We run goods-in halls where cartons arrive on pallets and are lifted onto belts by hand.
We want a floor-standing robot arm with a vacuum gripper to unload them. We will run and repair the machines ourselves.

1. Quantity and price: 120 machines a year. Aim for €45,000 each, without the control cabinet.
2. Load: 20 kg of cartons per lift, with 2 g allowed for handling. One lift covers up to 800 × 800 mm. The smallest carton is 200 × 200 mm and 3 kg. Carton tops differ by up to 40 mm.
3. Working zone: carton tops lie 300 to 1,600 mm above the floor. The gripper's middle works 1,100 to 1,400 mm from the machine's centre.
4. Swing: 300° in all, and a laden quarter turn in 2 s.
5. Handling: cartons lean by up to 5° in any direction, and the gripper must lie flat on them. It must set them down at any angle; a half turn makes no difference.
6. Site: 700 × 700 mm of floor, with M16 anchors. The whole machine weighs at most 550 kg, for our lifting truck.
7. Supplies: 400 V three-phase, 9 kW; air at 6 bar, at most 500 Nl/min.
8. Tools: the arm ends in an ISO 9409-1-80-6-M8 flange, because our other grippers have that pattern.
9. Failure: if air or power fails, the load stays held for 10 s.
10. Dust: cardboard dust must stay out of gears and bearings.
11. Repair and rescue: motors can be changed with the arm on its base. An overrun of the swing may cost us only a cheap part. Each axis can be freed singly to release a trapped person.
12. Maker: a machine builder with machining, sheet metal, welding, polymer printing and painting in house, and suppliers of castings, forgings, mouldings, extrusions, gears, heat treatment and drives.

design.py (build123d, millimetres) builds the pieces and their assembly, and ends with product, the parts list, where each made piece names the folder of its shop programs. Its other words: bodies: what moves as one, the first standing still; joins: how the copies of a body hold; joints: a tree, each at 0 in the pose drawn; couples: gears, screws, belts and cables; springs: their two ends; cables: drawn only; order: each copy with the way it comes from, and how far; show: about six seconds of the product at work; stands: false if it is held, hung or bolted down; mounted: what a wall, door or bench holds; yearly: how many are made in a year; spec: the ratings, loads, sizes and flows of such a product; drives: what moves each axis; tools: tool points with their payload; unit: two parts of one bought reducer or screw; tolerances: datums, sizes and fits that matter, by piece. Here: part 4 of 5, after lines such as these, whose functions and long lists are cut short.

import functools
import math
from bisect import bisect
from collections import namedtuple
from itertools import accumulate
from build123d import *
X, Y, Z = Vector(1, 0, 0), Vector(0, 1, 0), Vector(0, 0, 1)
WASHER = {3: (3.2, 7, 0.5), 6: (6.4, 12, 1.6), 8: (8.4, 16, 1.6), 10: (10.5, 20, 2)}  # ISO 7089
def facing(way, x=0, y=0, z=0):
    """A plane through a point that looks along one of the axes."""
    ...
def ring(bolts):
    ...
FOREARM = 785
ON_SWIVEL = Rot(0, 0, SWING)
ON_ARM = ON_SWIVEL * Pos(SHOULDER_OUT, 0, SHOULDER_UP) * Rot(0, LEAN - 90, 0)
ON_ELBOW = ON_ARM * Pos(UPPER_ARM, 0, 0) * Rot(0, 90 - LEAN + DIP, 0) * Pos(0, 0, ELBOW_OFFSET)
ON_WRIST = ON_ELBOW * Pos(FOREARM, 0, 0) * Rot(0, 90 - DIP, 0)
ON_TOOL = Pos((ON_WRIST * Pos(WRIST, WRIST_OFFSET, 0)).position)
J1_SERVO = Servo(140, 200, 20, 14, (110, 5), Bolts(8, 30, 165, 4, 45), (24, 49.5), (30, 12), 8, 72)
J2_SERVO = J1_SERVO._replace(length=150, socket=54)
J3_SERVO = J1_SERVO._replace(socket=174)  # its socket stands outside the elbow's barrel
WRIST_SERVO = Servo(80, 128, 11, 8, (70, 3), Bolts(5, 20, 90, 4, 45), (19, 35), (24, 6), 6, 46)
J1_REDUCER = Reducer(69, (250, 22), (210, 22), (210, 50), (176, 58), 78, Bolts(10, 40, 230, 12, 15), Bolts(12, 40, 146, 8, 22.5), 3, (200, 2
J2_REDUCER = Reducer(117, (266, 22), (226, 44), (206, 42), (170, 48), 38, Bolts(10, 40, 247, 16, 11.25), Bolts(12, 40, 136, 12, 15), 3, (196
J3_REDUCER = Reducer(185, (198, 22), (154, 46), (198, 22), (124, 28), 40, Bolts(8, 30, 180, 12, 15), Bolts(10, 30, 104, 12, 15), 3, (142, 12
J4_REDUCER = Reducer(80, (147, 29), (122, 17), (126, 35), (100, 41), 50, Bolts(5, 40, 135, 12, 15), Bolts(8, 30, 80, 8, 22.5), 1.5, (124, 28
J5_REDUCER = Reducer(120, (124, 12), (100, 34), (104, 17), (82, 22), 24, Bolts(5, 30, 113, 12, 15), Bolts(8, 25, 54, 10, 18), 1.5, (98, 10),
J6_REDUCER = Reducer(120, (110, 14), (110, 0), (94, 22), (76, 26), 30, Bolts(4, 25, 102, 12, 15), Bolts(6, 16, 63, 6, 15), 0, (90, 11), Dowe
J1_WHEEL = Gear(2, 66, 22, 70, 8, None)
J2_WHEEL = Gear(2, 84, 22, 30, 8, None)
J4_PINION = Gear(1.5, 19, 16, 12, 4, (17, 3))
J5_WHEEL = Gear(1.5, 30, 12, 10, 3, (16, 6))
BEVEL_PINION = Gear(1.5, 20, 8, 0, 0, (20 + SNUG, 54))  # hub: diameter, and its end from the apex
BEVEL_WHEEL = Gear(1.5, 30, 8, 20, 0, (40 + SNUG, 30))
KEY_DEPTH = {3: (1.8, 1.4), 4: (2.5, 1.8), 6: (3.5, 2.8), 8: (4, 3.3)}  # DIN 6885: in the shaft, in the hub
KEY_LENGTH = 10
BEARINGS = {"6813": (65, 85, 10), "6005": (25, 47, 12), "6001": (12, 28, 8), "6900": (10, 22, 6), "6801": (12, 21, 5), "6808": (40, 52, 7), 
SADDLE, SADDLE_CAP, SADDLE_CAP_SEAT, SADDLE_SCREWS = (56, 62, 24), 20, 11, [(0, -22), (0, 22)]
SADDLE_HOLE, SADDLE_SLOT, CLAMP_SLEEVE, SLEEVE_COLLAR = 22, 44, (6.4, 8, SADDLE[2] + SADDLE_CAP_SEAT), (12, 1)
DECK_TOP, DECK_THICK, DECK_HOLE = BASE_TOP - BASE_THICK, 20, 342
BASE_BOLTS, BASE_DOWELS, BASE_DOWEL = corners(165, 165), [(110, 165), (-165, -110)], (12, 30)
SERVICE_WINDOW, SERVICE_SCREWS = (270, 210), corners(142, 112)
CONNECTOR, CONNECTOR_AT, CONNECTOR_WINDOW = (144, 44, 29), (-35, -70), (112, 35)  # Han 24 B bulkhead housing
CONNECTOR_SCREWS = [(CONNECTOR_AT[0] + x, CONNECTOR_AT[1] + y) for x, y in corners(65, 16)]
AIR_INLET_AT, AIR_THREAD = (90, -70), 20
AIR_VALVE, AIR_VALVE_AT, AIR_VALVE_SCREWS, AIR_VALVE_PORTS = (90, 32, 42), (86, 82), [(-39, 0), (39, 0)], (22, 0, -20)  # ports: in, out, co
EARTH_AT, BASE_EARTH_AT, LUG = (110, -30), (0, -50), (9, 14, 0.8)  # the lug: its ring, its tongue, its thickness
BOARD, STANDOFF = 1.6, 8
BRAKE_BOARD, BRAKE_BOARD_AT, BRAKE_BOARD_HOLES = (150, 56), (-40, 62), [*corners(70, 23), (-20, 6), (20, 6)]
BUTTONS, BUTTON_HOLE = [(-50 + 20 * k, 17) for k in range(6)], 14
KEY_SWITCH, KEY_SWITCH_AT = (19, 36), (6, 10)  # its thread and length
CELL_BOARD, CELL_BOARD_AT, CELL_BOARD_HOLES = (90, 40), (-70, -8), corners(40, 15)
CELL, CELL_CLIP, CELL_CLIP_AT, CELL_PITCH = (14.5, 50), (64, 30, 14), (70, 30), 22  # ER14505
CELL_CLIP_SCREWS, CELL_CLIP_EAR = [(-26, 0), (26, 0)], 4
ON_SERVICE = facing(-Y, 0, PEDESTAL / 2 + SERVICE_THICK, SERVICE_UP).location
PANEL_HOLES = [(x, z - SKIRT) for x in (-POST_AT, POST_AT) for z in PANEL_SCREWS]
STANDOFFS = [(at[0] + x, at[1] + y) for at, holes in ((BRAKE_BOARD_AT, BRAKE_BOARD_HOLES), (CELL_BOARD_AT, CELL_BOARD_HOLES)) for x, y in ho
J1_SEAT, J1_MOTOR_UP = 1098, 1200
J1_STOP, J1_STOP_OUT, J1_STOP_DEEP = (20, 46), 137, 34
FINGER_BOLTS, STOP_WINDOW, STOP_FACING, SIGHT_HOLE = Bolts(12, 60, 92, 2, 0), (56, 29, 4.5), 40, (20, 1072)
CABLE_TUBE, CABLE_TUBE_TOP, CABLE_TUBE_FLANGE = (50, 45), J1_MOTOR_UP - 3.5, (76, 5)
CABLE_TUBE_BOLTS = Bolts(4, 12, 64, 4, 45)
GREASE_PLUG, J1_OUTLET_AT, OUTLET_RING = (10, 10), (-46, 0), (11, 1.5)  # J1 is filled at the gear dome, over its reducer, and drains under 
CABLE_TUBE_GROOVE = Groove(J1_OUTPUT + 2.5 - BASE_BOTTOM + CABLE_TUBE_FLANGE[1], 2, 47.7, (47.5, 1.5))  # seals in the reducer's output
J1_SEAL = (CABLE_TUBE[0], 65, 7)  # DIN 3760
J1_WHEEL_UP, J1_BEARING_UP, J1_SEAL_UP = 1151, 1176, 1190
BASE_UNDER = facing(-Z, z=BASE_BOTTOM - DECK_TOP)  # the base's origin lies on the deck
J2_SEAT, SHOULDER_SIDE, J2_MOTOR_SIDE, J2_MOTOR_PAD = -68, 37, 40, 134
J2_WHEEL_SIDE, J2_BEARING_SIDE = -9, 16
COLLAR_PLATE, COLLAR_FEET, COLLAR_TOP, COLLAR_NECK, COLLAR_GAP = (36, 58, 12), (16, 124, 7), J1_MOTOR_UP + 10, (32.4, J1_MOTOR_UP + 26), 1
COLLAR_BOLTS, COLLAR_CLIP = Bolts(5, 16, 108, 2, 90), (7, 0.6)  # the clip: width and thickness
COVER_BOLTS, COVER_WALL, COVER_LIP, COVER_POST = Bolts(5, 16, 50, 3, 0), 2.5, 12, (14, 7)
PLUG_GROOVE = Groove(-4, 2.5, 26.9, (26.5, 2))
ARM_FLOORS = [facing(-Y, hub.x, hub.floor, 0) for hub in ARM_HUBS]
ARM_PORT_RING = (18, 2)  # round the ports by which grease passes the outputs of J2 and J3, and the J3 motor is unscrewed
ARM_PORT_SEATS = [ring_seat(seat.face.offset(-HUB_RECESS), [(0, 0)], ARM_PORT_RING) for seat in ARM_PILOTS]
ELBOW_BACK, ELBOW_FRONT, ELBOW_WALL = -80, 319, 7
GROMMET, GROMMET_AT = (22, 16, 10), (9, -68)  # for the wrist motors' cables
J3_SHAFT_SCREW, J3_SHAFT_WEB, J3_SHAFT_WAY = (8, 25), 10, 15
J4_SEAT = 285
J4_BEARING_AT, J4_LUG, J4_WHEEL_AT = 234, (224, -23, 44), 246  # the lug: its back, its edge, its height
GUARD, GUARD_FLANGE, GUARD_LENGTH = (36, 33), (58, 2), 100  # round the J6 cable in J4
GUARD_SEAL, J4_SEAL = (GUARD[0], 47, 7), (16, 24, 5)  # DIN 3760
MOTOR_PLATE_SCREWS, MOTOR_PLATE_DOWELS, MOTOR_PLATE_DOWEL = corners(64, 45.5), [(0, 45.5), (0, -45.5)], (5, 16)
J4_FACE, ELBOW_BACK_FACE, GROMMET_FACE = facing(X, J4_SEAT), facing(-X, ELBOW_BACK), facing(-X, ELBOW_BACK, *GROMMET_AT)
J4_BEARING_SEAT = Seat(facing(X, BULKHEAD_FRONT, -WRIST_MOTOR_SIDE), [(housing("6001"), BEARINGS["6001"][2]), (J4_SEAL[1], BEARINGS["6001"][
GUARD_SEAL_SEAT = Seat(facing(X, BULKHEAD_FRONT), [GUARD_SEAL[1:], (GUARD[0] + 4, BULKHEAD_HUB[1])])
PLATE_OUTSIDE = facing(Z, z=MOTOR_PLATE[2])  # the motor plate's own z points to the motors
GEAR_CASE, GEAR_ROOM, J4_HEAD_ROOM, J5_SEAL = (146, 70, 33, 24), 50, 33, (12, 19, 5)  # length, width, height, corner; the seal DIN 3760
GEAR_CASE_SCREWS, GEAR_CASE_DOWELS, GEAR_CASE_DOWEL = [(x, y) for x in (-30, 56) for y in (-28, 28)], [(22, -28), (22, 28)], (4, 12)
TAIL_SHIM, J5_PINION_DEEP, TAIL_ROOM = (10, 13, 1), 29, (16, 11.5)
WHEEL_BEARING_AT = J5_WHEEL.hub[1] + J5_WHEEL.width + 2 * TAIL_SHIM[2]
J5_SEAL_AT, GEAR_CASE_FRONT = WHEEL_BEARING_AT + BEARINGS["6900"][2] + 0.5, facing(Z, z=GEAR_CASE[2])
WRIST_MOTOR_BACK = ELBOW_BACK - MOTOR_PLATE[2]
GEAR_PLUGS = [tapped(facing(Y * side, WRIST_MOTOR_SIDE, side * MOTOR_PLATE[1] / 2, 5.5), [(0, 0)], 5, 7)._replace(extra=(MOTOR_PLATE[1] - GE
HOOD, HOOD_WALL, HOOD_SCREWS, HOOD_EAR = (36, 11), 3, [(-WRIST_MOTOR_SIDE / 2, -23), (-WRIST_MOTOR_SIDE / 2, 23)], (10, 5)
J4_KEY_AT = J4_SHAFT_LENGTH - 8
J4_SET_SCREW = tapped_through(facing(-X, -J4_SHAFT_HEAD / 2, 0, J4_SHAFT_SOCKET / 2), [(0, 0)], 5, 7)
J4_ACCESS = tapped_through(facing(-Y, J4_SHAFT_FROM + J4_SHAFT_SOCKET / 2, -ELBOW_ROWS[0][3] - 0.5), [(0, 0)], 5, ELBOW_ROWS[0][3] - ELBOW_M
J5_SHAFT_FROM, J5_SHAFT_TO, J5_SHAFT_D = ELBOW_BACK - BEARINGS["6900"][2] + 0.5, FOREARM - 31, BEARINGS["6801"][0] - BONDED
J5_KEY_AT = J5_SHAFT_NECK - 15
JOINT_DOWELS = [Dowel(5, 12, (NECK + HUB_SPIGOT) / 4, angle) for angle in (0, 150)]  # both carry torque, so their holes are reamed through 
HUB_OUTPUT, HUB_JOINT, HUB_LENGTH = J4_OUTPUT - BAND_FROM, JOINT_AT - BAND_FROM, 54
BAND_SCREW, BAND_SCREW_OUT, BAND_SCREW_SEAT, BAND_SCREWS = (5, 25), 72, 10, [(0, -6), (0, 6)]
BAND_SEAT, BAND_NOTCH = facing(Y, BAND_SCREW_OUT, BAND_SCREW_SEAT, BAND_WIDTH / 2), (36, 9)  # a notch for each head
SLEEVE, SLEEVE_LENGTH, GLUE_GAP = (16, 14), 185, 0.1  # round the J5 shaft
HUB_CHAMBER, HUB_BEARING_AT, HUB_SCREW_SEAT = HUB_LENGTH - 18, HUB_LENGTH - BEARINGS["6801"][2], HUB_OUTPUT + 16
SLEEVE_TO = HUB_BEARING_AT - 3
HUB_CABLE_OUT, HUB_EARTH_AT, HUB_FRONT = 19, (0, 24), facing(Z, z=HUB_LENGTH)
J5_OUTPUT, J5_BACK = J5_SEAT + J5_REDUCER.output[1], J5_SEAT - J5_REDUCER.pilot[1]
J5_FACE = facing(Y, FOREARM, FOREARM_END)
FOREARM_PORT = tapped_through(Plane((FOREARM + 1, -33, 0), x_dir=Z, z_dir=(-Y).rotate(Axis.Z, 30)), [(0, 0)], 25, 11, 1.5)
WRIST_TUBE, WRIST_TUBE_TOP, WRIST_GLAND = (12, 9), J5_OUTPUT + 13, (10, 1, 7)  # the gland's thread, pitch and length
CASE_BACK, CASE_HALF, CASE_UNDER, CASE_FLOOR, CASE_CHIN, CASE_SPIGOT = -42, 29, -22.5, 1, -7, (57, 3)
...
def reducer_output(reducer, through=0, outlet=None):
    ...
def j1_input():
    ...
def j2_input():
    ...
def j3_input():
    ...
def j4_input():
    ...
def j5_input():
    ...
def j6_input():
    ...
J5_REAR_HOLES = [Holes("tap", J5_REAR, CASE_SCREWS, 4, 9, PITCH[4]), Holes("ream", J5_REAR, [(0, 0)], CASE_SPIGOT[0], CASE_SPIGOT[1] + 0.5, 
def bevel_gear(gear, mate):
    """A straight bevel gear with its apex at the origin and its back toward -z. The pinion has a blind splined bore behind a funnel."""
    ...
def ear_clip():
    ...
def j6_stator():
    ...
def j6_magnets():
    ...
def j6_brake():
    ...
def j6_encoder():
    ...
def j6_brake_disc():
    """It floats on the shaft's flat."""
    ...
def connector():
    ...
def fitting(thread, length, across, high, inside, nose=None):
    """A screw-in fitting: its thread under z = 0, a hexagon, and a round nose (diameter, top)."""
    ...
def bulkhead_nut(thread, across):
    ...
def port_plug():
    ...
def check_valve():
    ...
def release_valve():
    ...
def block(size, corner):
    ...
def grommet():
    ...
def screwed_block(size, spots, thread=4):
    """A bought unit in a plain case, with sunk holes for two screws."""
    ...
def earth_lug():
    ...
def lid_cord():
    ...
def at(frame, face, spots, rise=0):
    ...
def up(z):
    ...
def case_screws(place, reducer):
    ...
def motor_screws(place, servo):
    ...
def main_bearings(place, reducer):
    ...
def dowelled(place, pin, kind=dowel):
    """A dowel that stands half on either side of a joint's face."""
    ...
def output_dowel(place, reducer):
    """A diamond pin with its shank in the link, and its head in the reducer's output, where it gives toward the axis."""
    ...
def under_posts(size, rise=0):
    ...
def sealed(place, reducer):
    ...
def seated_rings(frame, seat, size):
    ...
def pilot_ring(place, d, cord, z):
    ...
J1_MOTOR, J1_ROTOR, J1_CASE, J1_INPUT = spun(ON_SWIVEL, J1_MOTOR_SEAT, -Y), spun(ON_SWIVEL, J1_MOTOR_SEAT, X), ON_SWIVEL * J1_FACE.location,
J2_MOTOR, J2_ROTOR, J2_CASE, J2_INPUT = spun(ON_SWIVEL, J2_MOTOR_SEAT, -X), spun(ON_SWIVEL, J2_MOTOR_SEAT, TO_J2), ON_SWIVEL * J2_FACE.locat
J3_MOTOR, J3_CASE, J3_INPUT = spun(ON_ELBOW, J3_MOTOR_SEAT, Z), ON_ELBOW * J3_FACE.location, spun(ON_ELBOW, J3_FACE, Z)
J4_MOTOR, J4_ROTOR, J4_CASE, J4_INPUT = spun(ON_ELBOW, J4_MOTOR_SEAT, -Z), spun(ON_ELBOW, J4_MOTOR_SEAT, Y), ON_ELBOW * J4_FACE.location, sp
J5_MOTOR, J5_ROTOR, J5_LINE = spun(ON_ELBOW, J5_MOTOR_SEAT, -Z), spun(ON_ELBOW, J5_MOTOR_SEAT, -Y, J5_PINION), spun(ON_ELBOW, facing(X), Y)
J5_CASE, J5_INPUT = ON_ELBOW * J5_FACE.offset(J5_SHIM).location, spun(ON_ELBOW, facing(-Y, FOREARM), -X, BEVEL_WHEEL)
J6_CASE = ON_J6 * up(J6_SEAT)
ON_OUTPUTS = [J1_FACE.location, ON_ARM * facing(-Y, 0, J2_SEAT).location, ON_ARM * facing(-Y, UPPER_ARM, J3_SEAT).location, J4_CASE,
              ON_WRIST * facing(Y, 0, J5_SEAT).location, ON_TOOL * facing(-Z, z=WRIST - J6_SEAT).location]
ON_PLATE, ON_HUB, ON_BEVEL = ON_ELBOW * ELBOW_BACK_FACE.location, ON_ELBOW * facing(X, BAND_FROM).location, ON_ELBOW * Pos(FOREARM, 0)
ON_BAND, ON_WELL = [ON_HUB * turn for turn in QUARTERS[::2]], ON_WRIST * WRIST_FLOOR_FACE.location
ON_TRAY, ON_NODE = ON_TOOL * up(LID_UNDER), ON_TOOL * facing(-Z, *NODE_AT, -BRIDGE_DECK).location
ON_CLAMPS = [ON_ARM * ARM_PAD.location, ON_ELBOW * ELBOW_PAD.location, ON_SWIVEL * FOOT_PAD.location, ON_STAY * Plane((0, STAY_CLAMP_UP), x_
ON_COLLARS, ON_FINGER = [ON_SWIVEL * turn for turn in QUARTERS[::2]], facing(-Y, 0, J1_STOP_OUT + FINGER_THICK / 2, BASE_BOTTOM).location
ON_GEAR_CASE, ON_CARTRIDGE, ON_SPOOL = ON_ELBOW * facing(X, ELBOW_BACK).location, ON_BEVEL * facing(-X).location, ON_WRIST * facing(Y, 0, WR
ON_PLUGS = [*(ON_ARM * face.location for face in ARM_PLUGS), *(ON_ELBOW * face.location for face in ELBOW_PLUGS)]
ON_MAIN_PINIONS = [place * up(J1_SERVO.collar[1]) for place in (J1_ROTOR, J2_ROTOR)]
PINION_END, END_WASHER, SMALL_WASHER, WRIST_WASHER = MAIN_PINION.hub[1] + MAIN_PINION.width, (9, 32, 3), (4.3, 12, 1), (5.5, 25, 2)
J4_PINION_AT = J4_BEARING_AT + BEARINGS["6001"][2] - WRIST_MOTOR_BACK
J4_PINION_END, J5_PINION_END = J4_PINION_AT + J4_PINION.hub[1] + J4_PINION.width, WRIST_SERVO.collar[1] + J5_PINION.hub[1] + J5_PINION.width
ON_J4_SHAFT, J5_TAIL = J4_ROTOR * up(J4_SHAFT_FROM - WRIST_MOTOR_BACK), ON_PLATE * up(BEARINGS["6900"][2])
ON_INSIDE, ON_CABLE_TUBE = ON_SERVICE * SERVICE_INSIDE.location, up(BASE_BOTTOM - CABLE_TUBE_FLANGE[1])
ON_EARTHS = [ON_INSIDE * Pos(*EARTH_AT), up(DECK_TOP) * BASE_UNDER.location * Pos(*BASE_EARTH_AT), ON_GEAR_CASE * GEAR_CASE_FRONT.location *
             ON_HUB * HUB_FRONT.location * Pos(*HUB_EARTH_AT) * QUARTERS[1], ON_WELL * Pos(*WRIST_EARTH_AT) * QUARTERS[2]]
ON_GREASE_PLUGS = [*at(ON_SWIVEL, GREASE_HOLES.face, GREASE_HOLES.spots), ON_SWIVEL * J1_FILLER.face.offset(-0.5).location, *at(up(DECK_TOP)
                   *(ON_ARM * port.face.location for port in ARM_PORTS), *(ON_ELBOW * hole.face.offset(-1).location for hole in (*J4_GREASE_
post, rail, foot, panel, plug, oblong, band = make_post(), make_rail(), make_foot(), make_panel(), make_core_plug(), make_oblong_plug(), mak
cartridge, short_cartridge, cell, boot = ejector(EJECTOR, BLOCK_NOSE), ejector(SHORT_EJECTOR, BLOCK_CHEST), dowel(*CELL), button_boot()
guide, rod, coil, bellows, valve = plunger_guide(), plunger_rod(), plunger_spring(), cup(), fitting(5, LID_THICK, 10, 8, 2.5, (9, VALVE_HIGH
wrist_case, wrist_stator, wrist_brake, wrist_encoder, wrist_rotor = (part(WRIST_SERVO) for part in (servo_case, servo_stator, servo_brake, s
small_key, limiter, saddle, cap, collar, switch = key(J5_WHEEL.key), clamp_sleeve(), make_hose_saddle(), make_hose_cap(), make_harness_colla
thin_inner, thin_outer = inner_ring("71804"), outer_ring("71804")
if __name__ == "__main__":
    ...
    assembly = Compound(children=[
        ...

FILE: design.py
        ON_CABLE_TUBE * up(CABLE_TUBE_GROOVE.z) * o_ring(*CABLE_TUBE_GROOVE.ring),  # Tube ring-1
        *[where * screw(*CABLE_TUBE_BOLTS[:2]) for where in at(up(DECK_TOP), BASE_UNDER, ring(CABLE_TUBE_BOLTS), CABLE_TUBE_FLANGE[1])],  # Tube screw
        ON_SERVICE * make_service_plate(),  # Service plate-1
        *[where * screw(4, 8, "button") for where in at(ON_SERVICE, facing(-Z), SERVICE_SCREWS)],  # Service screw
        ON_SERVICE * Pos(*CONNECTOR_AT) * connector(),  # Harness connector-1
        *[where * screw(4, 8) for where in at(ON_SERVICE, facing(-Z), [(x, -y) for x, y in CONNECTOR_SCREWS], 4)],  # Connector screw
        ON_SERVICE * facing(-Z, *AIR_INLET_AT).location * fitting(AIR_THREAD, 18, 27, 8, 10, (20, 30)),  # Air inlet-1
        ON_INSIDE * Pos(*AIR_INLET_AT) * bulkhead_nut(AIR_THREAD, 27),  # Inlet nut-1
        ON_SERVICE * facing(-Z, *KEY_SWITCH_AT).location * fitting(*KEY_SWITCH, 22, 3, 0, (18, 8)),  # Key switch-1
        ON_INSIDE * Pos(*KEY_SWITCH_AT) * bulkhead_nut(KEY_SWITCH[0], 22),  # Switch nut-1
        *[ON_SERVICE * Pos(BRAKE_BOARD_AT[0] - x, BRAKE_BOARD_AT[1] + y) * boot for x, y in BUTTONS],  # Button boot
        ON_INSIDE * Pos(*AIR_VALVE_AT) * screwed_block(AIR_VALVE, AIR_VALVE_SCREWS),  # Air valve-1
        *[where * screw(4, 12) for where in at(ON_INSIDE * Pos(*AIR_VALVE_AT), Plane.XY, AIR_VALVE_SCREWS, 8)],  # Valve screw
        *[place * earth_lug() for place in ON_EARTHS],  # Earth lug
        *[place * up(LUG[2]) * washer(4.3, 8, 1.2) for place in ON_EARTHS],  # Earth washer
        ON_EARTHS[0] * up(LUG[2] + 1.2) * screw(4, 6),  # Plate earth screw-1
        *[place * up(LUG[2] + 1.2) * screw(4, 10) for place in ON_EARTHS[1:]],  # Earth screw
        *[where * washer(3, 4.2, STANDOFF) for where in at(ON_SERVICE, Plane.XY, STANDOFFS)],  # Standoff
        ON_SERVICE * Pos(*BRAKE_BOARD_AT, STANDOFF + BOARD) * Rot(0, 180, 0) * make_brake_board(),  # Brake board-1
        ON_SERVICE * Pos(*CELL_BOARD_AT, STANDOFF) * make_cell_board(),  # Cell board-1
        *[where * screw(3, 6) for where in at(ON_SERVICE, Plane.XY, STANDOFFS, STANDOFF + BOARD)],  # Board screw
        ON_INSIDE * Pos(*CELL_CLIP_AT) * make_cell_clip(),  # Cell clip-1
        *[where * screw(4, 8) for where in at(ON_INSIDE * Pos(*CELL_CLIP_AT), Plane.XY, CELL_CLIP_SCREWS, CELL_CLIP_EAR)],  # Clip screw
        *[ON_INSIDE * Pos(*CELL_CLIP_AT, CELL_CLIP_EAR) * facing(Y, side * CELL_PITCH / 2, -CELL[1] / 2, CELL[0] / 2).location * cell for side in (-1, 1)],  # Backup cell

        ON_SWIVEL * make_swivel(),  # Swivel-1
        J1_CASE * reducer_case(J1_REDUCER),  # J1 reducer case-1
        *main_bearings(J1_CASE, J1_REDUCER),  # J1 main bearing
        sealed(J1_CASE, J1_REDUCER),  # J1 output seal-1
        pilot_ring(J1_CASE, J1_REDUCER.pilot[0], J1_REDUCER.cord, -12),  # J1 case ring-1
        ON_OUTPUTS[0] * reducer_output(J1_REDUCER, CABLE_TUBE[0] + 0.1, J1_OUTLET_AT),  # J1 reducer output-1
        output_dowel(ON_OUTPUTS[0], J1_REDUCER),  # J1 output dowel-1
        J1_INPUT * j1_input(),  # J1 reducer input-1
        J1_INPUT * up(J1_SEAT - J1_WHEEL_UP - J1_WHEEL.width) * make_j1_wheel(),  # J1 wheel-1
        up(J1_BEARING_UP) * inner_ring("6813"),  # J1 wheel bearing inner-1
        up(J1_BEARING_UP) * outer_ring("6813"),  # J1 wheel bearing outer-1
        up(J1_SEAL_UP) * lip_seal(*J1_SEAL),  # Tube seal-1
        *case_screws(J1_CASE, J1_REDUCER),  # J1 case screw
        *[where * screw(*J1_REDUCER.output_bolts[:2]) for where in at(up(DECK_TOP), BASE_UNDER, ring(J1_REDUCER.output_bolts))],  # J1 output screw
        J1_CASE * Pos(J1_STOP_OUT, 0, -J1_STOP_DEEP) * make_j1_stop_pin(),  # J1 stop pin-1
        J1_MOTOR * servo_case(J1_SERVO),  # J1 motor case-1
        J1_MOTOR * servo_stator(J1_SERVO),  # J1 stator-1
        J1_MOTOR * servo_brake(J1_SERVO),  # J1 brake-1
        J1_MOTOR * servo_encoder(J1_SERVO),  # J1 encoder-1
        pilot_ring(J1_MOTOR, J1_SERVO.pilot[0], 2, 2.2),  # J1 motor ring-1
        J1_ROTOR * servo_rotor(J1_SERVO),  # J1 rotor-1
        *motor_screws(J1_MOTOR, J1_SERVO),  # J1 motor screw
        ON_MAIN_PINIONS[0] * make_main_pinion(),  # Main pinion-1
        ON_MAIN_PINIONS[1] * make_j2_pinion(),  # J2 pinion-1
        *[place * up(PINION_END) * washer(*END_WASHER) for place in ON_MAIN_PINIONS],  # Pinion washer
        *[place * up(PINION_END + END_WASHER[2]) * screw(8, 20) for place in ON_MAIN_PINIONS],  # Pinion screw

        J2_CASE * reducer_case(J2_REDUCER),  # J2 reducer case-1
        *main_bearings(J2_CASE, J2_REDUCER),  # J2 main bearing
        sealed(J2_CASE, J2_REDUCER),  # J2 output seal-1
        pilot_ring(J2_CASE, J2_REDUCER.pilot[0], J2_REDUCER.cord, -12),  # J2 case ring-1
        ON_OUTPUTS[1] * reducer_output(J2_REDUCER, GREASE_PLUG[0]),  # J2 reducer output-1
        output_dowel(ON_OUTPUTS[1], J2_REDUCER),  # J2 output dowel-1
        J2_INPUT * j2_input(),  # J2 reducer input-1
        J2_INPUT * up(J2_SEAT - J2_WHEEL_SIDE - J2_WHEEL.width) * make_j2_wheel(),  # J2 wheel-1
        J2_CASE * up(J2_SEAT - J2_BEARING_SIDE - BEARINGS["6005"][2]) * inner_ring("6005"),  # J2 wheel bearing inner-1
        J2_CASE * up(J2_SEAT - J2_BEARING_SIDE - BEARINGS["6005"][2]) * outer_ring("6005"),  # J2 wheel bearing outer-1
        *case_screws(J2_CASE, J2_REDUCER),  # J2 case screw
        *[where * screw(*GREASE_PLUG, "set") for where in ON_GREASE_PLUGS],  # Grease plug
        J2_MOTOR * servo_case(J2_SERVO),  # J2 motor case-1
        J2_MOTOR * servo_stator(J2_SERVO),  # J2 stator-1
        J2_MOTOR * servo_brake(J2_SERVO),  # J2 brake-1
        J2_MOTOR * servo_encoder(J2_SERVO),  # J2 encoder-1
        pilot_ring(J2_MOTOR, J2_SERVO.pilot[0], 2, 2.2),  # J2 motor ring-1
        J2_ROTOR * servo_rotor(J2_SERVO),  # J2 rotor-1
        *motor_screws(J2_MOTOR, J2_SERVO),  # J2 motor screw
        *[place * collar for place in ON_COLLARS],  # Harness collar
        ON_SWIVEL * up(COLLAR_NECK[1] - 3 - COLLAR_CLIP[0]) * ear_clip(),  # Collar clip-1
        *[where * screw(*COLLAR_BOLTS[:2]) for where in at(ON_SWIVEL, Plane.XY, ring(COLLAR_BOLTS), COLLAR_TOP)],  # Collar screw

        ON_ARM * make_upper_arm(),  # Upper arm-1
        *[where * screw(*J2_REDUCER.output_bolts[:2]) for where in at(ON_ARM, ARM_FLOORS[0], ring(J2_REDUCER.output_bolts))],  # J2 output screw
        *[where * screw(*J3_REDUCER.output_bolts[:2]) for where in at(ON_ARM, ARM_FLOORS[1], ring(J3_REDUCER.output_bolts))],  # J3 output screw
        *seated_rings(ON_ARM, ARM_PORT_SEATS[0], ARM_PORT_RING),  # J2 port ring
        *seated_rings(ON_ARM, ARM_PORT_SEATS[1], ARM_PORT_RING),  # J3 port ring
        ON_ARM * make_shoulder_cover(),  # Shoulder cover-1
        ON_ARM * make_elbow_cover(),  # Elbow cover-1
        *[where * screw(*COVER_BOLTS[:2]) for floor in ARM_FLOORS for where in at(ON_ARM, floor, ring(COVER_BOLTS), COVER_POST[1])],  # Cover screw
        *[place * plug for place in ON_PLUGS[:2]],  # Core plug
        *[place * oblong for place in ON_PLUGS[2:]],  # Oblong plug
        *[place * up(PLUG_GROOVE.z) * o_ring(*PLUG_GROOVE.ring) for place in ON_PLUGS],  # Plug ring
        *[ON_CLAMPS[k] * saddle for k in (0, 2, 3)],  # Hose saddle
        *[ON_CLAMPS[k] * up(SADDLE[2]) * cap for k in (0, 2, 3)],  # Hose cap
        ON_CLAMPS[1] * make_branch_saddle(),  # Branch saddle-1
        ON_CLAMPS[1] * up(SADDLE[2]) * make_branch_cap(),  # Branch cap-1
        *[where * limiter for place in ON_CLAMPS for where in at(place, Plane.XY, SADDLE_SCREWS)],  # Clamp sleeve
        *[where * screw(6, 50) for place in ON_CLAMPS[:2] for where in at(place, Plane.XY, SADDLE_SCREWS, SADDLE[2] + SADDLE_CAP_SEAT)],  # Clamp screw
        *[where * screw(6, 45) for place in ON_CLAMPS[2:] for where in at(place, Plane.XY, SADDLE_SCREWS, SADDLE[2] + SADDLE_CAP_SEAT)],  # Short clamp screw

        ON_ELBOW * make_elbow_housing(),  # Elbow housing-1
        J3_CASE * reducer_case(J3_REDUCER),  # J3 reducer case-1
        *main_bearings(J3_CASE, J3_REDUCER),  # J3 main bearing
        sealed(J3_CASE, J3_REDUCER),  # J3 output seal-1
        pilot_ring(J3_CASE, J3_REDUCER.pilot[0], J3_REDUCER.cord, -12),  # J3 case ring-1
        ON_OUTPUTS[2] * reducer_output(J3_REDUCER, J3_SHAFT_WAY),  # J3 reducer output-1
        output_dowel(ON_OUTPUTS[2], J3_REDUCER),  # J3 output dowel-1
        J3_INPUT * j3_input(),  # J3 reducer input-1
        *case_screws(J3_CASE, J3_REDUCER),  # J3 case screw
        J3_MOTOR * servo_case(J3_SERVO),  # J3 motor case-1
        J3_MOTOR * servo_stator(J3_SERVO),  # J3 stator-1
        J3_MOTOR * servo_brake(J3_SERVO),  # J3 brake-1
        J3_MOTOR * servo_encoder(J3_SERVO),  # J3 encoder-1
        pilot_ring(J3_MOTOR, J3_SERVO.pilot[0], 2, 2.2),  # J3 motor ring-1
        J3_MOTOR * servo_rotor(J3_SERVO),  # J3 rotor-1
        J3_MOTOR * up(J3_SERVO.shaft[1] + J3_SHAFT_WEB) * screw(*J3_SHAFT_SCREW),  # J3 shaft screw-1
        *motor_screws(J3_MOTOR, J3_SERVO),  # J3 motor screw
        ON_ELBOW * GROMMET_FACE.location * grommet(),  # Grommet-1

        ON_PLATE * make_motor_plate(),  # Motor plate-1
        *[where * screw(5, 25) for where in at(ON_PLATE, PLATE_OUTSIDE, MOTOR_PLATE_SCREWS)],  # Plate screw
        ON_PLATE * Pos(*MOTOR_PLATE_DOWELS[0], -MOTOR_PLATE_DOWEL[1] / 2) * dowel(*MOTOR_PLATE_DOWEL),  # Plate dowel-1
        ON_PLATE * Pos(*MOTOR_PLATE_DOWELS[1], -MOTOR_PLATE_DOWEL[1] / 2) * Rot(0, 0, 90) * diamond_pin(*MOTOR_PLATE_DOWEL),  # Plate diamond pin-1
        *[ON_PLATE * hole.face.location * screw(5, 6, "set") for hole in GEAR_PLUGS],  # Gear plug
        ON_GEAR_CASE * make_gear_case(),  # Gear case-1
        ON_GEAR_CASE * Pos(*GEAR_CASE_DOWELS[0], -GEAR_CASE_DOWEL[1] / 2) * dowel(*GEAR_CASE_DOWEL),  # Gear case dowel-1
        ON_GEAR_CASE * Pos(*GEAR_CASE_DOWELS[1], GEAR_CASE_DOWEL[1] / 2) * Rot(180, 0, 90) * diamond_pin(*GEAR_CASE_DOWEL),  # Gear case diamond pin-1
        *[where * screw(4, 40) for where in at(ON_GEAR_CASE, GEAR_CASE_FRONT, GEAR_CASE_SCREWS)],  # Gear case screw
        ON_GEAR_CASE * up(J5_SEAL_AT) * lip_seal(*J5_SEAL),  # J5 shaft seal-1
        ON_ELBOW * make_drive_guard(),  # Drive guard-1
        *[where * screw(4, 12) for where in at(ON_GEAR_CASE, GEAR_CASE_FRONT, HOOD_SCREWS, HOOD_EAR[1])],  # Guard screw
        *[place * wrist_case for place in (J4_MOTOR, J5_MOTOR)],  # Wrist motor case
        *[place * wrist_stator for place in (J4_MOTOR, J5_MOTOR)],  # Wrist stator
        *[place * wrist_brake for place in (J4_MOTOR, J5_MOTOR)],  # Wrist brake
        *[place * wrist_encoder for place in (J4_MOTOR, J5_MOTOR)],  # Wrist encoder
        *[place * wrist_rotor for place in (J4_ROTOR, J5_ROTOR)],  # Wrist rotor
        *[one for place in (J4_MOTOR, J5_MOTOR) for one in motor_screws(place, WRIST_SERVO)],  # Wrist motor screw
        ON_J4_SHAFT * make_j4_shaft(),  # J4 shaft-1
        ON_J4_SHAFT * J4_SET_SCREW.face.location * screw(5, 6, "set"),  # J4 set screw-1
        ON_ELBOW * J4_ACCESS.face.offset(-1).location * screw(5, 6, "set"),  # Access plug-1
        ON_J4_SHAFT * Pos(J4_PINION.bore / 2 - KEY_DEPTH[J4_PINION.key][0], 0, J4_KEY_AT) * key(J4_PINION.key),  # J4 key-1
        J4_ROTOR * up(J4_BEARING_AT - WRIST_MOTOR_BACK) * inner_ring("6001"),  # J4 shaft bearing inner-1
        J4_ROTOR * up(J4_BEARING_AT - WRIST_MOTOR_BACK) * outer_ring("6001"),  # J4 shaft bearing outer-1
        ON_ELBOW * J4_BEARING_SEAT.face.offset(-J4_BEARING_SEAT.steps[1][1]).location * lip_seal(*J4_SEAL),  # J4 shaft seal-1
        ON_ELBOW * GUARD_SEAL_SEAT.face.offset(-GUARD_SEAL[2]).location * lip_seal(*GUARD_SEAL),  # Guard seal-1
        J4_ROTOR * up(J4_PINION_AT) * make_j4_pinion(),  # J4 pinion-1
        J4_ROTOR * up(J4_PINION_END) * washer(4.3, 18, 1.5),  # J4 pinion washer-1
        J4_ROTOR * up(J4_PINION_END + 1.5) * screw(4, 10),  # J4 pinion screw-1
        J4_CASE * reducer_case(J4_REDUCER),  # J4 reducer case-1
        *main_bearings(J4_CASE, J4_REDUCER),  # J4 crossed roller
        sealed(J4_CASE, J4_REDUCER),  # J4 output seal-1
        pilot_ring(J4_CASE, J4_REDUCER.pilot[0], J4_REDUCER.cord, -12),  # J4 case ring-1
        ON_OUTPUTS[3] * reducer_output(J4_REDUCER, GUARD[0] + 0.5),  # J4 reducer output-1
        output_dowel(ON_OUTPUTS[3], J4_REDUCER),  # J4 output dowel-1

        J4_INPUT * j4_input(),  # J4 reducer input-1
        J4_INPUT * up(J4_WHEEL_AT - J4_SEAT) * make_j4_wheel(),  # J4 wheel-1
        *case_screws(J4_CASE, J4_REDUCER),  # J4 case screw
        ON_HUB * make_forearm_hub(),  # Forearm hub-1
        *[where * screw(*J4_REDUCER.output_bolts[:2]) for where in at(ON_HUB, Plane.XY, ring(J4_REDUCER.output_bolts), HUB_SCREW_SEAT)],  # J4 output screw
        ON_HUB * facing(-Z, z=HUB_OUTPUT + GUARD_FLANGE[1]).location * make_guard_tube(),  # Guard tube-1
        ON_HUB * up(SLEEVE_TO - SLEEVE_LENGTH) * make_shaft_sleeve(),  # Shaft sleeve-1
        ON_HUB * Pos(-HUB_CABLE_OUT, 0, HUB_CHAMBER) * make_cable_guide(),  # Cable guide-1
        ON_HUB * up(HUB_BEARING_AT) * inner_ring("6801"),  # Middle bearing inner-1
        ON_HUB * up(HUB_BEARING_AT) * outer_ring("6801"),  # Middle bearing outer-1

        J5_ROTOR * up(WRIST_SERVO.collar[1]) * make_j5_pinion(),  # J5 pinion-1
        J5_ROTOR * up(J5_PINION_END) * washer(*WRIST_WASHER),  # J5 pinion washer-1
        J5_ROTOR * up(J5_PINION_END + WRIST_WASHER[2]) * screw(5, 12),  # J5 pinion screw-1
        J5_LINE * up(J5_SHAFT_FROM) * make_j5_shaft(),  # J5 shaft-1
        J5_LINE * Pos(J5_WHEEL.bore / 2 - KEY_DEPTH[J5_WHEEL.key][0], 0, J5_SHAFT_FROM + J5_KEY_AT) * small_key,  # J5 key-1
        J5_LINE * up(ELBOW_BACK + TAIL_SHIM[2]) * make_j5_wheel(),  # J5 wheel-1
        *[J5_LINE * up(ELBOW_BACK + z) * washer(*TAIL_SHIM) for z in (0, WHEEL_BEARING_AT - TAIL_SHIM[2])],  # J5 shim
        ON_GEAR_CASE * up(WHEEL_BEARING_AT) * inner_ring("6900"),  # J5 wheel bearing inner-1
        ON_GEAR_CASE * up(WHEEL_BEARING_AT) * outer_ring("6900"),  # J5 wheel bearing outer-1
        ON_PLATE * inner_ring("6900"),  # Tail bearing inner-1
        ON_PLATE * outer_ring("6900"),  # Tail bearing outer-1
        J5_TAIL * washer(*SMALL_WASHER),  # Tail washer-1
        J5_TAIL * up(SMALL_WASHER[2]) * screw(4, 10),  # Tail screw-1
        ON_ELBOW * make_forearm(),  # Forearm-1
        *[dowelled(ON_HUB * up(HUB_JOINT), pin) for pin in JOINT_DOWELS],  # Forearm dowel
        *[place * band for place in ON_BAND],  # Forearm clamp
        *[where * screw(*BAND_SCREW) for place in ON_BAND for where in at(place, BAND_SEAT, BAND_SCREWS)],  # Forearm screw
        ON_ELBOW * J5_FACE.location * make_wrist_ring(),  # Wrist ring-1
        J5_CASE * reducer_case(J5_REDUCER, *J5_REAR_HOLES),  # J5 reducer case-1
        *main_bearings(J5_CASE, J5_REDUCER),  # J5 crossed roller
        sealed(J5_CASE, J5_REDUCER),  # J5 output seal-1
        pilot_ring(J5_CASE, J5_REDUCER.pilot[0], J5_REDUCER.cord, -12),  # J5 case ring-1
        ON_OUTPUTS[4] * reducer_output(J5_REDUCER, WRIST_TUBE[0] + 0.5),  # J5 reducer output-1
        output_dowel(ON_OUTPUTS[4], J5_REDUCER),  # J5 output dowel-1
        J5_CASE * j5_input(),  # J5 reducer input-1
        *case_screws(J5_CASE, J5_REDUCER),  # J5 case screw
        J5_INPUT * bevel_gear(BEVEL_WHEEL, BEVEL_PINION),  # Bevel wheel-1
        ON_BEVEL * facing(Y, y=BEVEL_WHEEL.hub[1]).location * washer(*WHEEL_SHIM),  # Bevel wheel shim-1
        ON_BEVEL * facing(Y, y=WHEEL_SHOULDER).location * inner_ring("6808"),  # Bevel wheel bearing inner-1
        ON_BEVEL * facing(Y, y=WHEEL_SHOULDER).location * outer_ring("6808"),  # Bevel wheel bearing outer-1
        J5_LINE * up(FOREARM) * bevel_gear(BEVEL_PINION, BEVEL_WHEEL),  # Bevel pinion-1
        ON_BEVEL * make_bevel_case(),  # Bevel case-1
        ON_CARTRIDGE * make_pinion_cartridge(),  # Pinion cartridge-1
        ON_CARTRIDGE * up(-CASE_BACK) * washer(*PINION_SHIM),  # Cartridge shim-1
        *[where * screw(3, 16) for where in at(ON_CARTRIDGE, CARTRIDGE_HOLES.face, CARTRIDGE_SCREWS, -CARTRIDGE_SINK[1])],  # Cartridge screw
        *[ON_CARTRIDGE * up(z) * thin_inner for z in (PINION_SHOULDER, SPACER_TO)],  # Bevel bearing inner
        *[ON_CARTRIDGE * up(z) * thin_outer for z in (PINION_SHOULDER, SPACER_TO)],  # Bevel bearing outer
        ON_CARTRIDGE * up(SPACER_FROM) * washer(*PINION_SPACER),  # Bearing spacer-1
        ON_CARTRIDGE * make_pinion_nut(),  # Pinion nut-1
        ON_CARTRIDGE * up(PINION_SEAL_AT) * lip_seal(*PINION_SEAL),  # Pinion seal-1
        ON_WRIST * facing(Y, 0, J5_OUTPUT).location * lip_seal(*WRIST_SEAL),  # Wrist tube seal-1
        dowelled(ON_BEVEL * facing(Y, y=J5_BACK).location, CASE_DOWEL, diamond_pin),  # Bevel dowel-1
        *[where * screw(4, 20) for where in at(ON_BEVEL, facing(-Y, y=CASE_SCREW_SEAT), CASE_SCREWS)],  # Bevel screw
        *[where * screw(5, 6, "set") for where in at(ON_BEVEL, CASE_PLUGS.face, CASE_PLUGS.spots)],  # Bevel plug
        ON_ELBOW * FOREARM_PORT.face.offset(-1.5).location * port_plug(),  # Port plug-1

        ON_WRIST * make_wrist_housing(),  # Wrist housing-1
        *[where * screw(*J5_REDUCER.output_bolts[:2]) for where in at(ON_WRIST, WRIST_FLOOR_FACE, ring(J5_REDUCER.output_bolts))],  # J5 output screw
        ON_WRIST * facing(Y).location * make_wrist_tube(),  # Wrist tube-1
        ON_WELL * make_lead_cup(),  # Lead cup-1
        *[where * screw(4, 20, "sunk") for where in at(ON_WELL, Plane.XY, LEAD_CUP_SCREWS, LEAD_CUP_FLOOR)],  # Lead cup screw
        ON_SPOOL * make_cable_spool(),  # Cable spool-1
        ON_SPOOL * up(SPOOL_FLOOR) * fitting(WRIST_GLAND[0], SPOOL_FLOOR + WRIST_GLAND[2] - 2, 12, 14, 6, (11, 17)),  # Wrist gland-1
        ON_SPOOL * up(SPOOL[1]) * screwed_block(J6_SOCKET, J6_SOCKET_SCREWS, 3),  # J6 connector-1
        *[where * screw(3, 16) for where in at(ON_SPOOL, SPOOL_TAPS.face, J6_SOCKET_SCREWS, 8)],  # Socket screw
        ON_WRIST * facing(Y, 0, WRIST_TOP).location * make_wrist_cap(),  # Wrist cap-1
        *[where * screw(*WRIST_CAP_BOLTS[:2], "button") for where in at(ON_WRIST, facing(Y, 0, WRIST_TOP), ring(WRIST_CAP_BOLTS), WRIST_CAP_RIM)],  # Cap screw
        ON_J6 * up(WRIST_END) * make_end_shield(),  # End shield-1
        ON_J6 * up(J6_BEARING_AT) * inner_ring("6900"),  # J6 bearing inner-1
        ON_J6 * up(J6_BEARING_AT) * outer_ring("6900"),  # J6 bearing outer-1
        ON_J6 * up(BRAKE_FROM) * j6_brake(),  # J6 brake-1
        ON_J6 * up(BRAKE_FROM + 1.5 + DISC_GAP) * j6_brake_disc(),  # J6 brake disc-1
        ON_J6 * up(ENCODER_FROM) * j6_encoder(),  # J6 encoder-1
        ON_J6 * facing(-Z, z=CODE_DISC_TO).location * washer(*CODE_DISC),  # J6 code disc-1
        ON_J6 * facing(-Z, z=CODE_DISC_TO - CODE_DISC[2]).location * washer(*WASHER[3]),  # Disc washer-1
        ON_J6 * facing(-Z, z=CODE_DISC_TO - CODE_DISC[2] - WASHER[3][2]).location * screw(3, 6),  # Disc screw-1
        *[where * screw(*J6_BRAKE_BOLTS[:2]) for where in at(ON_J6, facing(-Z, z=ENCODER_FROM), ring(J6_BRAKE_BOLTS))],  # Brake screw
        ON_J6 * up(DRUM_FROM) * make_wrist_drum(),  # Wrist drum-1
        *[where * screw(*DRUM_BOLTS[:2]) for where in at(ON_J6, Plane.XY, ring(DRUM_BOLTS), DRUM_SCREW_SEAT)],  # Drum screw
        ON_J6 * up(J6_STATOR_FROM) * j6_stator(),  # J6 stator-1
        ON_J6 * up(J6_ROTOR_FROM) * j6_magnets(),  # J6 rotor-1
        ON_J6 * up(J6_SHAFT_FROM) * make_j6_shaft(),  # J6 shaft-1
        ON_J6 * Pos(J6_NOSE[0] / 2 - KEY_DEPTH[J6_KEY][0], 0, J6_SHAFT_FROM + J6_KEY_AT) * small_key,  # J6 key-1
        J6_CASE * reducer_case(J6_REDUCER, neck=J6_INPUT_NECK[0]),  # J6 reducer case-1
        *main_bearings(J6_CASE, J6_REDUCER),  # J6 crossed roller
        sealed(J6_CASE, J6_REDUCER),  # J6 output seal-1
        ON_OUTPUTS[5] * reducer_output(J6_REDUCER),  # J6 reducer output-1
        output_dowel(ON_OUTPUTS[5], J6_REDUCER),  # J6 output dowel-1
        J6_CASE * j6_input(),  # J6 reducer input-1
        *case_screws(J6_CASE, J6_REDUCER),  # J6 case screw
        ON_FLANGE * make_tool_flange(),  # Tool flange-1
        *[where * screw(*J6_REDUCER.output_bolts[:2]) for where in at(ON_FLANGE, FLANGE_FACE, ring(J6_REDUCER.output_bolts), -FLANGE_SINK[1])],  # J6 output screw

        ON_TOOL * make_bridge(),  # Bridge-1
        ON_TOOL * up(-BRIDGE_SEAT.steps[0][1]) * make_centring_ring(),  # Centring ring-1
        *[where * dowel(*FLANGE_DOWEL) for where in at(ON_FLANGE, FLANGE_FACE, FLANGE_DOWEL_AT, -FLANGE_DOWEL[1] / 2)],  # Flange dowel
        *[where * screw(*FLANGE_BOLTS[:2]) for where in at(ON_TOOL, BRIDGE_UNDER, ring(FLANGE_BOLTS), -SPOT_FACE[1])],  # Bridge screw
        ON_NODE * screwed_block(NODE, NODE_SCREWS),  # Bus node-1
        *[where * screw(4, 20) for where in at(ON_NODE, Plane.XY, NODE_SCREWS, 8)],  # Node screw
        ON_TRAY * make_suction_tray(),  # Suction tray-1
        ON_TRAY * Pos(TRAY_SHIFT, 0, -CORD_GROOVE[1] / 2) * lid_cord(),  # Lid cord-1
        *seated_rings(ON_TRAY, POST_SEATS, POST_RING),  # Post ring
        ON_TRAY * make_lid(),  # Lid-1
        *[where * screw(4, 10, "button") for where in at(ON_LID, Plane.XY, LID_SCREWS)],  # Lid screw
        *[where * washer(*WASHER[10]) for where in under_posts(10)],  # Leg washer
        *[where * screw(10, 45) for where in under_posts(10, WASHER[10][2])],  # Leg screw
        ON_BLOCK * make_ejector_block(),  # Ejector block-1
        *seated_rings(ON_BLOCK, BLOCK_SEAT, BLOCK_RING),  # Block ring
        ON_BLOCK * Pos(BLOCK_VACUUM[0], 0) * check_valve(),  # Check valve-1
        ON_BLOCK * Pos(BLOCK_VACUUM[0], 0, CHECK_GROOVE.z) * o_ring(*CHECK_GROOVE.ring),  # Valve ring-1
        *[where * washer(*WASHER[8]) for where in under_posts(8)],  # Block washer
        *[where * screw(8, 40) for where in under_posts(8, WASHER[8][2])],  # Block screw
        *[where * cartridge for where in at(ON_BLOCK, BLOCK_NOSE, EJECTORS)],  # Ejector
        *[where * short_cartridge for where in at(ON_BLOCK, BLOCK_CHEST, EJECTORS)],  # Short ejector
        ON_BLOCK * BLOCK_TOP.location * fitting(AIR_THREAD, 10, 36, 6, 14, (34, 12)),  # Hose gland-1
        ON_BLOCK * PRESSURE_PORT.face.location * switch,  # Pressure switch-1
        ON_BAR * make_release_bar(),  # Release bar-1
        *seated_rings(ON_BAR, BAR_SEATS, PORT_RING),  # Port ring
        *[where * washer(*WASHER[6]) for where in under_posts(6)],  # Bar washer
        *[where * screw(6, 35) for where in under_posts(6, WASHER[6][2])],  # Bar screw
        ON_BAR * Pos(0, RELEASE_AT, BAR[2]) * release_valve(),  # Release valve-1
        ON_BAR * Pos(0, RELEASE_AT, BAR[2] + RELEASE[2]) * block(RELEASE_PLUG, 4),  # Valve plug-1
        ON_BAR * Pos(0, SWITCH_AT, BAR[2]) * switch,  # Vacuum switch-1
        *[where * guide for where in at(ON_LID, Plane.XY, CUP_SPOTS)],  # Plunger guide
        *[where * rod for where in at(ON_LID, Plane.XY, CUP_SPOTS)],  # Plunger rod
        *[where * coil for where in at(ON_LID, Plane.XY, CUP_SPOTS)],  # Plunger spring
        *[where * bellows for where in at(ON_TOOL, Plane.XY, CUP_SPOTS, CUP_LIPS)],  # Cup
        *[where * valve for where in at(ON_LID, Plane.XY, VALVE_SPOTS)],  # Flow valve
    ])


# ---------------------------------------------------------------- the product
WHITE, BLUE, NAVY, GREY, BLACK = "#f1f1f1 paint", "#17aef2 paint", "#232f4b paint", "#dcdcdc paint", "#1b1b1b plastic"
STEEL, GEAR_STEEL, ALLOY, CASTING, BAR_ALLOY = "mild steel S235", "case-hardening steel 16MnCr5", "alloy steel 42CrMo4", "aluminium A356", "aluminium 6061-T6"
pieces, bodies = {}, {"pedestal": []}


def listed(name, entry, where):
    """Enters a piece, and its copies in their bodies. where: a body, or a list with one body for each copy."""
    pieces[name] = entry
    for k, body in enumerate([where] if isinstance(where, str) else where, 1):
        bodies.setdefault(body, []).append(f"{name}-{k}")


def every(*names):
    return sorted((copy for body in bodies.values() for copy in body if copy.rpartition("-")[0] in names), key=lambda copy: (names.index(copy.rpartition("-")[0]), int(copy.rpartition("-")[2])))


def made(name, material, finish, where, *features):
    listed(name, {"folder": name.lower().replace(" ", "_"), "material": material, "finish": finish, **({"threads": threads(*features)} if features else {})}, where)


def bought(name, sold_as, where, **words):
    listed(name, {"bought": sold_as, **words}, where)


def threads(*features):
    return [{"male": False, "d": f.d, "pitch": f.pitch, "from": list(f.face.from_local_coords(spot)), "to": list(f.face.from_local_coords((*spot, -f.depth)))}
            for f in features if f.kind == "tap" for spot in f.spots]


def male(d, pitch, length):
    return [{"male": True, "d": d, "pitch": pitch, "from": [0, 0, 0], "to": [0, 0, -length]}]


def screws(name, bolts, body):
    bought(name, f"ISO4762 M{bolts.size}x{bolts.length}", [body] * bolts.count)


def diamond(name, size, body):
    bought(name, "straight diamond locating pin %d x %d, hardened, shank e7, head g6" % size, body, material="steel", finish="steel", grams=round(0.005 * size[0] ** 2 * size[1], 1))


def seal(name, size, body, grams):
    bought(name, "radial lip seal DIN 3760 %d x %d x %d" % size, body, material="rubber FKM", finish="black rubber", grams=grams)


def bearing(name, size, turning, standing, grams=None, kind="ball"):
    words = {"material": "bearing steel 100Cr6", "finish": "steel", "grams": grams / 2} if grams else {}
    bought(f"{name} inner", "%s bearing %s, %d x %d x %d" % (kind, size, *BEARINGS[size]) if grams else f"BEARING {size}", turning, **words)
    bought(f"{name} outer", pieces[f"{name} inner"]["bought"], standing, **words)


def motor(name, sold_as, servo, grams, cases, rotors):
    for part, share, finish, where in (("motor case", 0.2, NAVY, cases), ("stator", 0.45, "copper", cases), ("brake", 0.13, "blackened steel", cases), ("encoder", 0.02, BLACK, cases), ("rotor", 0.2, "steel", rotors)):
        bought(f"{name} {part}", sold_as, where, finish=finish, material="aluminium" if part == "motor case" else "steel", grams=round(grams * share), **({"threads": threads(servo_end_tap(servo))} if part == "rotor" else {}))
    if servo.pilot[1] > 4:
        bought(f"{name} motor ring", sold_as, cases, finish="black rubber", material="rubber NBR", grams=2)


def gearhead(name, sold_as, reducer, grams, case, output, drive, race_name, *taps):
    bought(f"{name} reducer case", sold_as, case, finish=NAVY, material="steel", grams=round(grams * 0.32), **({"threads": threads(*taps)} if taps else {}))
    bought(f"{name} {race_name}", sold_as, [case] * len(race(reducer)[1]), finish="steel", material="bearing steel 100Cr6", grams=round(grams * 0.04))
    bought(f"{name} output seal", sold_as, case, finish="black rubber", material="rubber FKM", grams=round(grams / 600))
    if reducer.cord:
        bought(f"{name} case ring", sold_as, case, finish="black rubber", material="rubber NBR", grams=3)
    bought(f"{name} reducer output", sold_as, output, finish="steel", material="steel", grams=round(grams * 0.55), threads=threads(output_taps(reducer)))
    bought(f"{name} reducer input", sold_as, drive, finish="steel", material="steel", grams=round(grams * 0.04))
    screws(f"{name} case screw", reducer.case_bolts, case)
    screws(f"{name} output screw", reducer.output_bolts, output)
    diamond(f"{name} output dowel", reducer.dowel[:2], output)


# Cap screws are of class 12.9, the others 10.9. All are set with threadlocker; plungers, valves and plugs with thread sealant.
# The faces that shut a gear room get flange sealant, and the flanks of the forearm's clamp grease.
FIXED, TOOL, STEEL_PART = "pedestal", "gripper", {"material": "steel", "finish": "steel"}
EARTHED = [FIXED, FIXED, "elbow", "forearm", "wrist"]
made("Foot", STEEL, GREY, [FIXED] * 4)
made("Post", STEEL, GREY, [FIXED] * 4)
made("Rail", STEEL, GREY, [FIXED] * 4)
made("Harness stay", STEEL, GREY, FIXED)
made("Deck", STEEL, GREY, FIXED)
made("Panel", "steel DC01", GREY, [FIXED] * 3)
made("Back panel", "steel DC01", GREY, FIXED)
made("Top cover", "steel DC01", GREY, FIXED)
made("Service plate", "steel DC01", "zinc steel", FIXED)
made("Base", "cast iron", WHITE, FIXED)
made("Stop finger", "structural steel S355", "zinc steel", FIXED)
screws("Finger screw", FINGER_BOLTS, FIXED)
bought("J1 outlet ring", "ORING %gx%g" % OUTLET_RING, FIXED)
made("Cable tube", "steel C45", "blackened steel", FIXED)
made("Tube liner", "acetal (POM)", BLACK, FIXED)
bought("Tube ring", "ORING %gx%g" % CABLE_TUBE_GROOVE.ring, FIXED)
bought("Clinch nut", "CLINCH M4", [FIXED] * len(SERVICE_SCREWS))
made("Brake board", "FR4", "green", FIXED)
made("Cell board", "FR4", "green", FIXED)
made("Cell clip", "PA12", BLACK, FIXED)
bought("Panel screw", "ISO7380 M6x8", [FIXED] * 4 * len(PANEL_HOLES))
bought("Base dowel", "ISO2338 %dx%d" % BASE_DOWEL, [FIXED] * 2)
bought("Base washer", "ISO7089 M16", [FIXED] * 4)
bought("Base bolt", "ISO4762 M16x50", [FIXED] * 4)
screws("Tube screw", CABLE_TUBE_BOLTS, FIXED)
bought("Service screw", "ISO7380 M4x8", [FIXED] * 4)
bought("Harness connector", "heavy-duty connector Han 24 B, keyed, with modules for 6 motors (500 V 40 A), brakes, encoders and bus", FIXED, material="aluminium", finish="#9a9da0 paint", grams=420)
bought("Connector screw", "ISO4762 M4x8", [FIXED] * 4)
bought("Air inlet", "bulkhead air coupling M20 x 1.5, 10 bar", FIXED, material="brass", finish="nickel", grams=70, threads=male(AIR_THREAD, 1.5, 18))
bought("Inlet nut", "lock nut M20 x 1.5", FIXED, material="brass", finish="nickel", grams=15, threads=[{"male": False, "d": AIR_THREAD, "pitch": 1.5, "from": [0, 0, 0], "to": [0, 0, 6]}])
bought("Key switch", "key switch M19 x 1, IP65, 24 V 5 A, one make and two break contacts, key free only when off", FIXED, material="brass", finish="nickel", grams=40, threads=male(KEY_SWITCH[0], 1, 14))
bought("Switch nut", "lock nut M19 x 1", FIXED, material="brass", finish="nickel", grams=7, threads=[{"male": False, "d": KEY_SWITCH[0], "pitch": 1, "from": [0, 0, 0], "to": [0, 0, 6]}])
bought("Button boot", "push-in sealing boot for a button, for a 14 hole", [FIXED] * len(BUTTONS), material="silicone rubber", finish="black rubber", grams=1)
bought("Air valve", "solenoid air valve 2/2, normally open, 24 V 2 W, 10 bar, 2000 l/min, with push-ins for 10 tube and keyed plug", FIXED, material="aluminium", finish=BLACK, grams=260)
bought("Valve screw", "ISO4762 M4x12", [FIXED] * len(AIR_VALVE_SCREWS))
bought("Earth lug", "earth ring terminal M4", EARTHED, material="copper", finish="tin", grams=0.7)
bought("Earth washer", "serrated lock washer DIN 6798 A 4.3", EARTHED, grams=0.2, **STEEL_PART)
bought("Plate earth screw", "ISO4762 M4x6", FIXED)
bought("Earth screw", "ISO4762 M4x10", EARTHED[1:])
bought("Standoff", f"STANDOFF M3x{STANDOFF}", [FIXED] * len(STANDOFFS))
bought("Board screw", "ISO4762 M3x6", [FIXED] * len(STANDOFFS))
bought("Clip screw", "ISO4762 M4x8", [FIXED] * 2)
bought("Backup cell", "primary lithium cell ER14505 3.6 V 2.4 Ah with leads, fuse and keyed plug", [FIXED] * 2, material="steel", finish="#1560c0 plastic", grams=18)

made("Swivel", "ductile iron", WHITE, "swivel")
# At full reach, with 20 kg of cartons at 2 g, the tilt on J1's bearings is 4380 N m, and 4860 with the wrist straight; on J4's it is 715, and 1250.
gearhead("J1", "hollow cycloidal reducer 69:1, 1200 N m rated, 3000 peak, with taper-roller main bearings for 5200 N m of tilt, 10400 at a stop", J1_REDUCER, 21700, "swivel", FIXED, "J1 input", "main bearing")
motor("J1", "AC servo motor 400 V 3 kW, 9.5 N m at 3000 rpm, 28 peak, with 24 V brake of 20 N m and 17-bit multi-turn encoder", J1_SERVO, 13000, "swivel", "J1 rotor")
made("J1 wheel", GEAR_STEEL, "steel", "J1 input")
bearing("J1 wheel bearing", "6813", "J1 input", "swivel", 126)
seal("Tube seal", J1_SEAL, "swivel", 15)
made("J1 stop pin", ALLOY, "blackened steel", "swivel")
screws("J1 motor screw", J1_SERVO.bolts, "swivel")
made("Main pinion", GEAR_STEEL, "steel", "J1 rotor")
made("J2 pinion", GEAR_STEEL, "steel", "J2 rotor")
bought("Pinion washer", "shaft-end washer 9 x 32 x 3", ["J1 rotor", "J2 rotor"], grams=17, **STEEL_PART)
bought("Pinion screw", "ISO4762 M8x20", ["J1 rotor", "J2 rotor"])
gearhead("J2", "cycloidal reducer 117:1, 266 across, 2200 N m rated, 5500 peak, with angular-contact main bearings", J2_REDUCER, 29000, "swivel", "upper arm", "J2 input", "main bearing")
motor("J2", "AC servo motor 400 V 2.1 kW, 6.8 N m at 3000 rpm, 20 peak, 6000 rpm at most, with 24 V brake of 14 N m and safety-rated 17-bit multi-turn encoder", J2_SERVO, 10000, "swivel", "J2 rotor")
made("J2 wheel", GEAR_STEEL, "steel", "J2 input")
bearing("J2 wheel bearing", "6005", "J2 input", "swivel")
bought("Grease plug", "ISO4026 M%dx%d" % GREASE_PLUG, ["swivel"] * 3 + [FIXED] + ["upper arm"] * 2 + ["elbow"] * 3)
screws("J2 motor screw", J2_SERVO.bolts, "swivel")
made("Harness collar", "PA12", BLACK, ["swivel"] * 2)

bought("Collar clip", "stepless ear clamp, open band, for %g across, %g x %g" % (COLLAR_NECK[0], *COLLAR_CLIP), "swivel", material="stainless steel", finish="stainless steel", grams=5)
screws("Collar screw", COLLAR_BOLTS, "swivel")

made("Upper arm", "ductile iron", WHITE, "upper arm")
bought("J2 port ring", "ORING %gx%g" % ARM_PORT_RING, "upper arm")
bought("J3 port ring", "ORING %gx%g" % ARM_PORT_RING, "upper arm")
made("Shoulder cover", "PA12", WHITE, "upper arm")
made("Elbow cover", "PA12", WHITE, "upper arm")
bought("Cover screw", "ISO4762 M%dx%d" % COVER_BOLTS[:2], ["upper arm"] * 6)
made("Core plug", "acetal (POM)", "#17aef2 plastic", ["upper arm"] * 2)
made("Oblong plug", "acetal (POM)", "#17aef2 plastic", ["elbow"] * 2)
bought("Plug ring", "ORING %gx%g" % PLUG_GROOVE.ring, ["upper arm"] * 2 + ["elbow"] * 2)
made("Hose saddle", "PA12", "#f1f1f1 plastic", ["upper arm", "swivel", FIXED])
made("Hose cap", "PA12", "#f1f1f1 plastic", ["upper arm", "swivel", FIXED])
made("Branch saddle", "PA12", "#f1f1f1 plastic", "elbow")
made("Branch cap", "PA12", "#f1f1f1 plastic", "elbow")
bought("Clamp sleeve", "headed steel compression sleeve %g x %g x %g" % CLAMP_SLEEVE, ["upper arm"] * 2 + ["elbow"] * 2 + ["swivel"] * 2 + [FIXED] * 2, grams=5, **STEEL_PART)
bought("Clamp screw", "ISO4762 M6x50", ["upper arm"] * 2 + ["elbow"] * 2)
bought("Short clamp screw", "ISO4762 M6x45", ["swivel"] * 2 + [FIXED] * 2)

made("Elbow housing", CASTING, WHITE, "elbow")
gearhead("J3", "cycloidal reducer 185:1, 1200 N m rated, 2500 peak, with angular-contact main bearings", J3_REDUCER, 11000, "elbow", "upper arm", "J3 rotor", "main bearing")
motor("J3", "AC servo motor 400 V 2 kW, 7.6 N m at 2500 rpm, 23 peak, 4500 rpm at most, with 24 V brake of 16 N m and safety-rated 17-bit multi-turn encoder", J3_SERVO, 11000, "elbow", "J3 rotor")
screws("J3 motor screw", J3_SERVO.bolts, "elbow")
bought("J3 shaft screw", "ISO4762 M%dx%d" % J3_SHAFT_SCREW, "J3 rotor")
bought("Grommet", f"push-in cable grommet for a {GROMMET[0]} hole", "elbow", material="rubber EPDM", finish="black rubber", grams=3)
made("Motor plate", BAR_ALLOY, WHITE, "elbow")
bought("Plate screw", "ISO4762 M5x25", ["elbow"] * 4)
bought("Plate dowel", "ISO2338 %dx%d" % MOTOR_PLATE_DOWEL, "elbow")
diamond("Plate diamond pin", MOTOR_PLATE_DOWEL, "elbow")
bought("Gear plug", "ISO4026 M5x6", ["elbow"] * len(GEAR_PLUGS))
made("Gear case", BAR_ALLOY, "aluminium", "elbow")
bought("Gear case dowel", "ISO2338 %dx%d" % GEAR_CASE_DOWEL, "elbow")
diamond("Gear case diamond pin", GEAR_CASE_DOWEL, "elbow")
bought("Gear case screw", "ISO4762 M4x40", ["elbow"] * len(GEAR_CASE_SCREWS))
seal("J5 shaft seal", J5_SEAL, "elbow", 2)
made("Drive guard", "PA12", BLACK, "elbow")
bought("Guard screw", "ISO4762 M4x12", ["elbow"] * len(HOOD_SCREWS))
motor("Wrist", "AC servo motor 400 V 750 W, 2.4 N m at 3000 rpm, 7.2 peak, 6000 rpm at most, with 24 V brake of 4.5 N m and 17-bit multi-turn encoder", WRIST_SERVO, 3100, ["elbow"] * 2, ["J4 rotor", "J5 rotor"])
bought("Wrist motor screw", "ISO4762 M%dx%d" % WRIST_SERVO.bolts[:2], ["elbow"] * 8)
made("J4 shaft", ALLOY, "steel", "J4 rotor")
bought("J4 set screw", "ISO4026 M5x6", "J4 rotor")
bought("Access plug", "ISO4026 M5x6", "elbow")
bought("J4 key", f"parallel key DIN 6885 A 4 x 4 x {KEY_LENGTH}", "J4 rotor", grams=1.2, **STEEL_PART)
bearing("J4 shaft bearing", "6001", "J4 rotor", "elbow")
seal("J4 shaft seal", J4_SEAL, "elbow", 3)
seal("Guard seal", GUARD_SEAL, "elbow", 9)
made("J4 pinion", GEAR_STEEL, "steel", "J4 rotor")
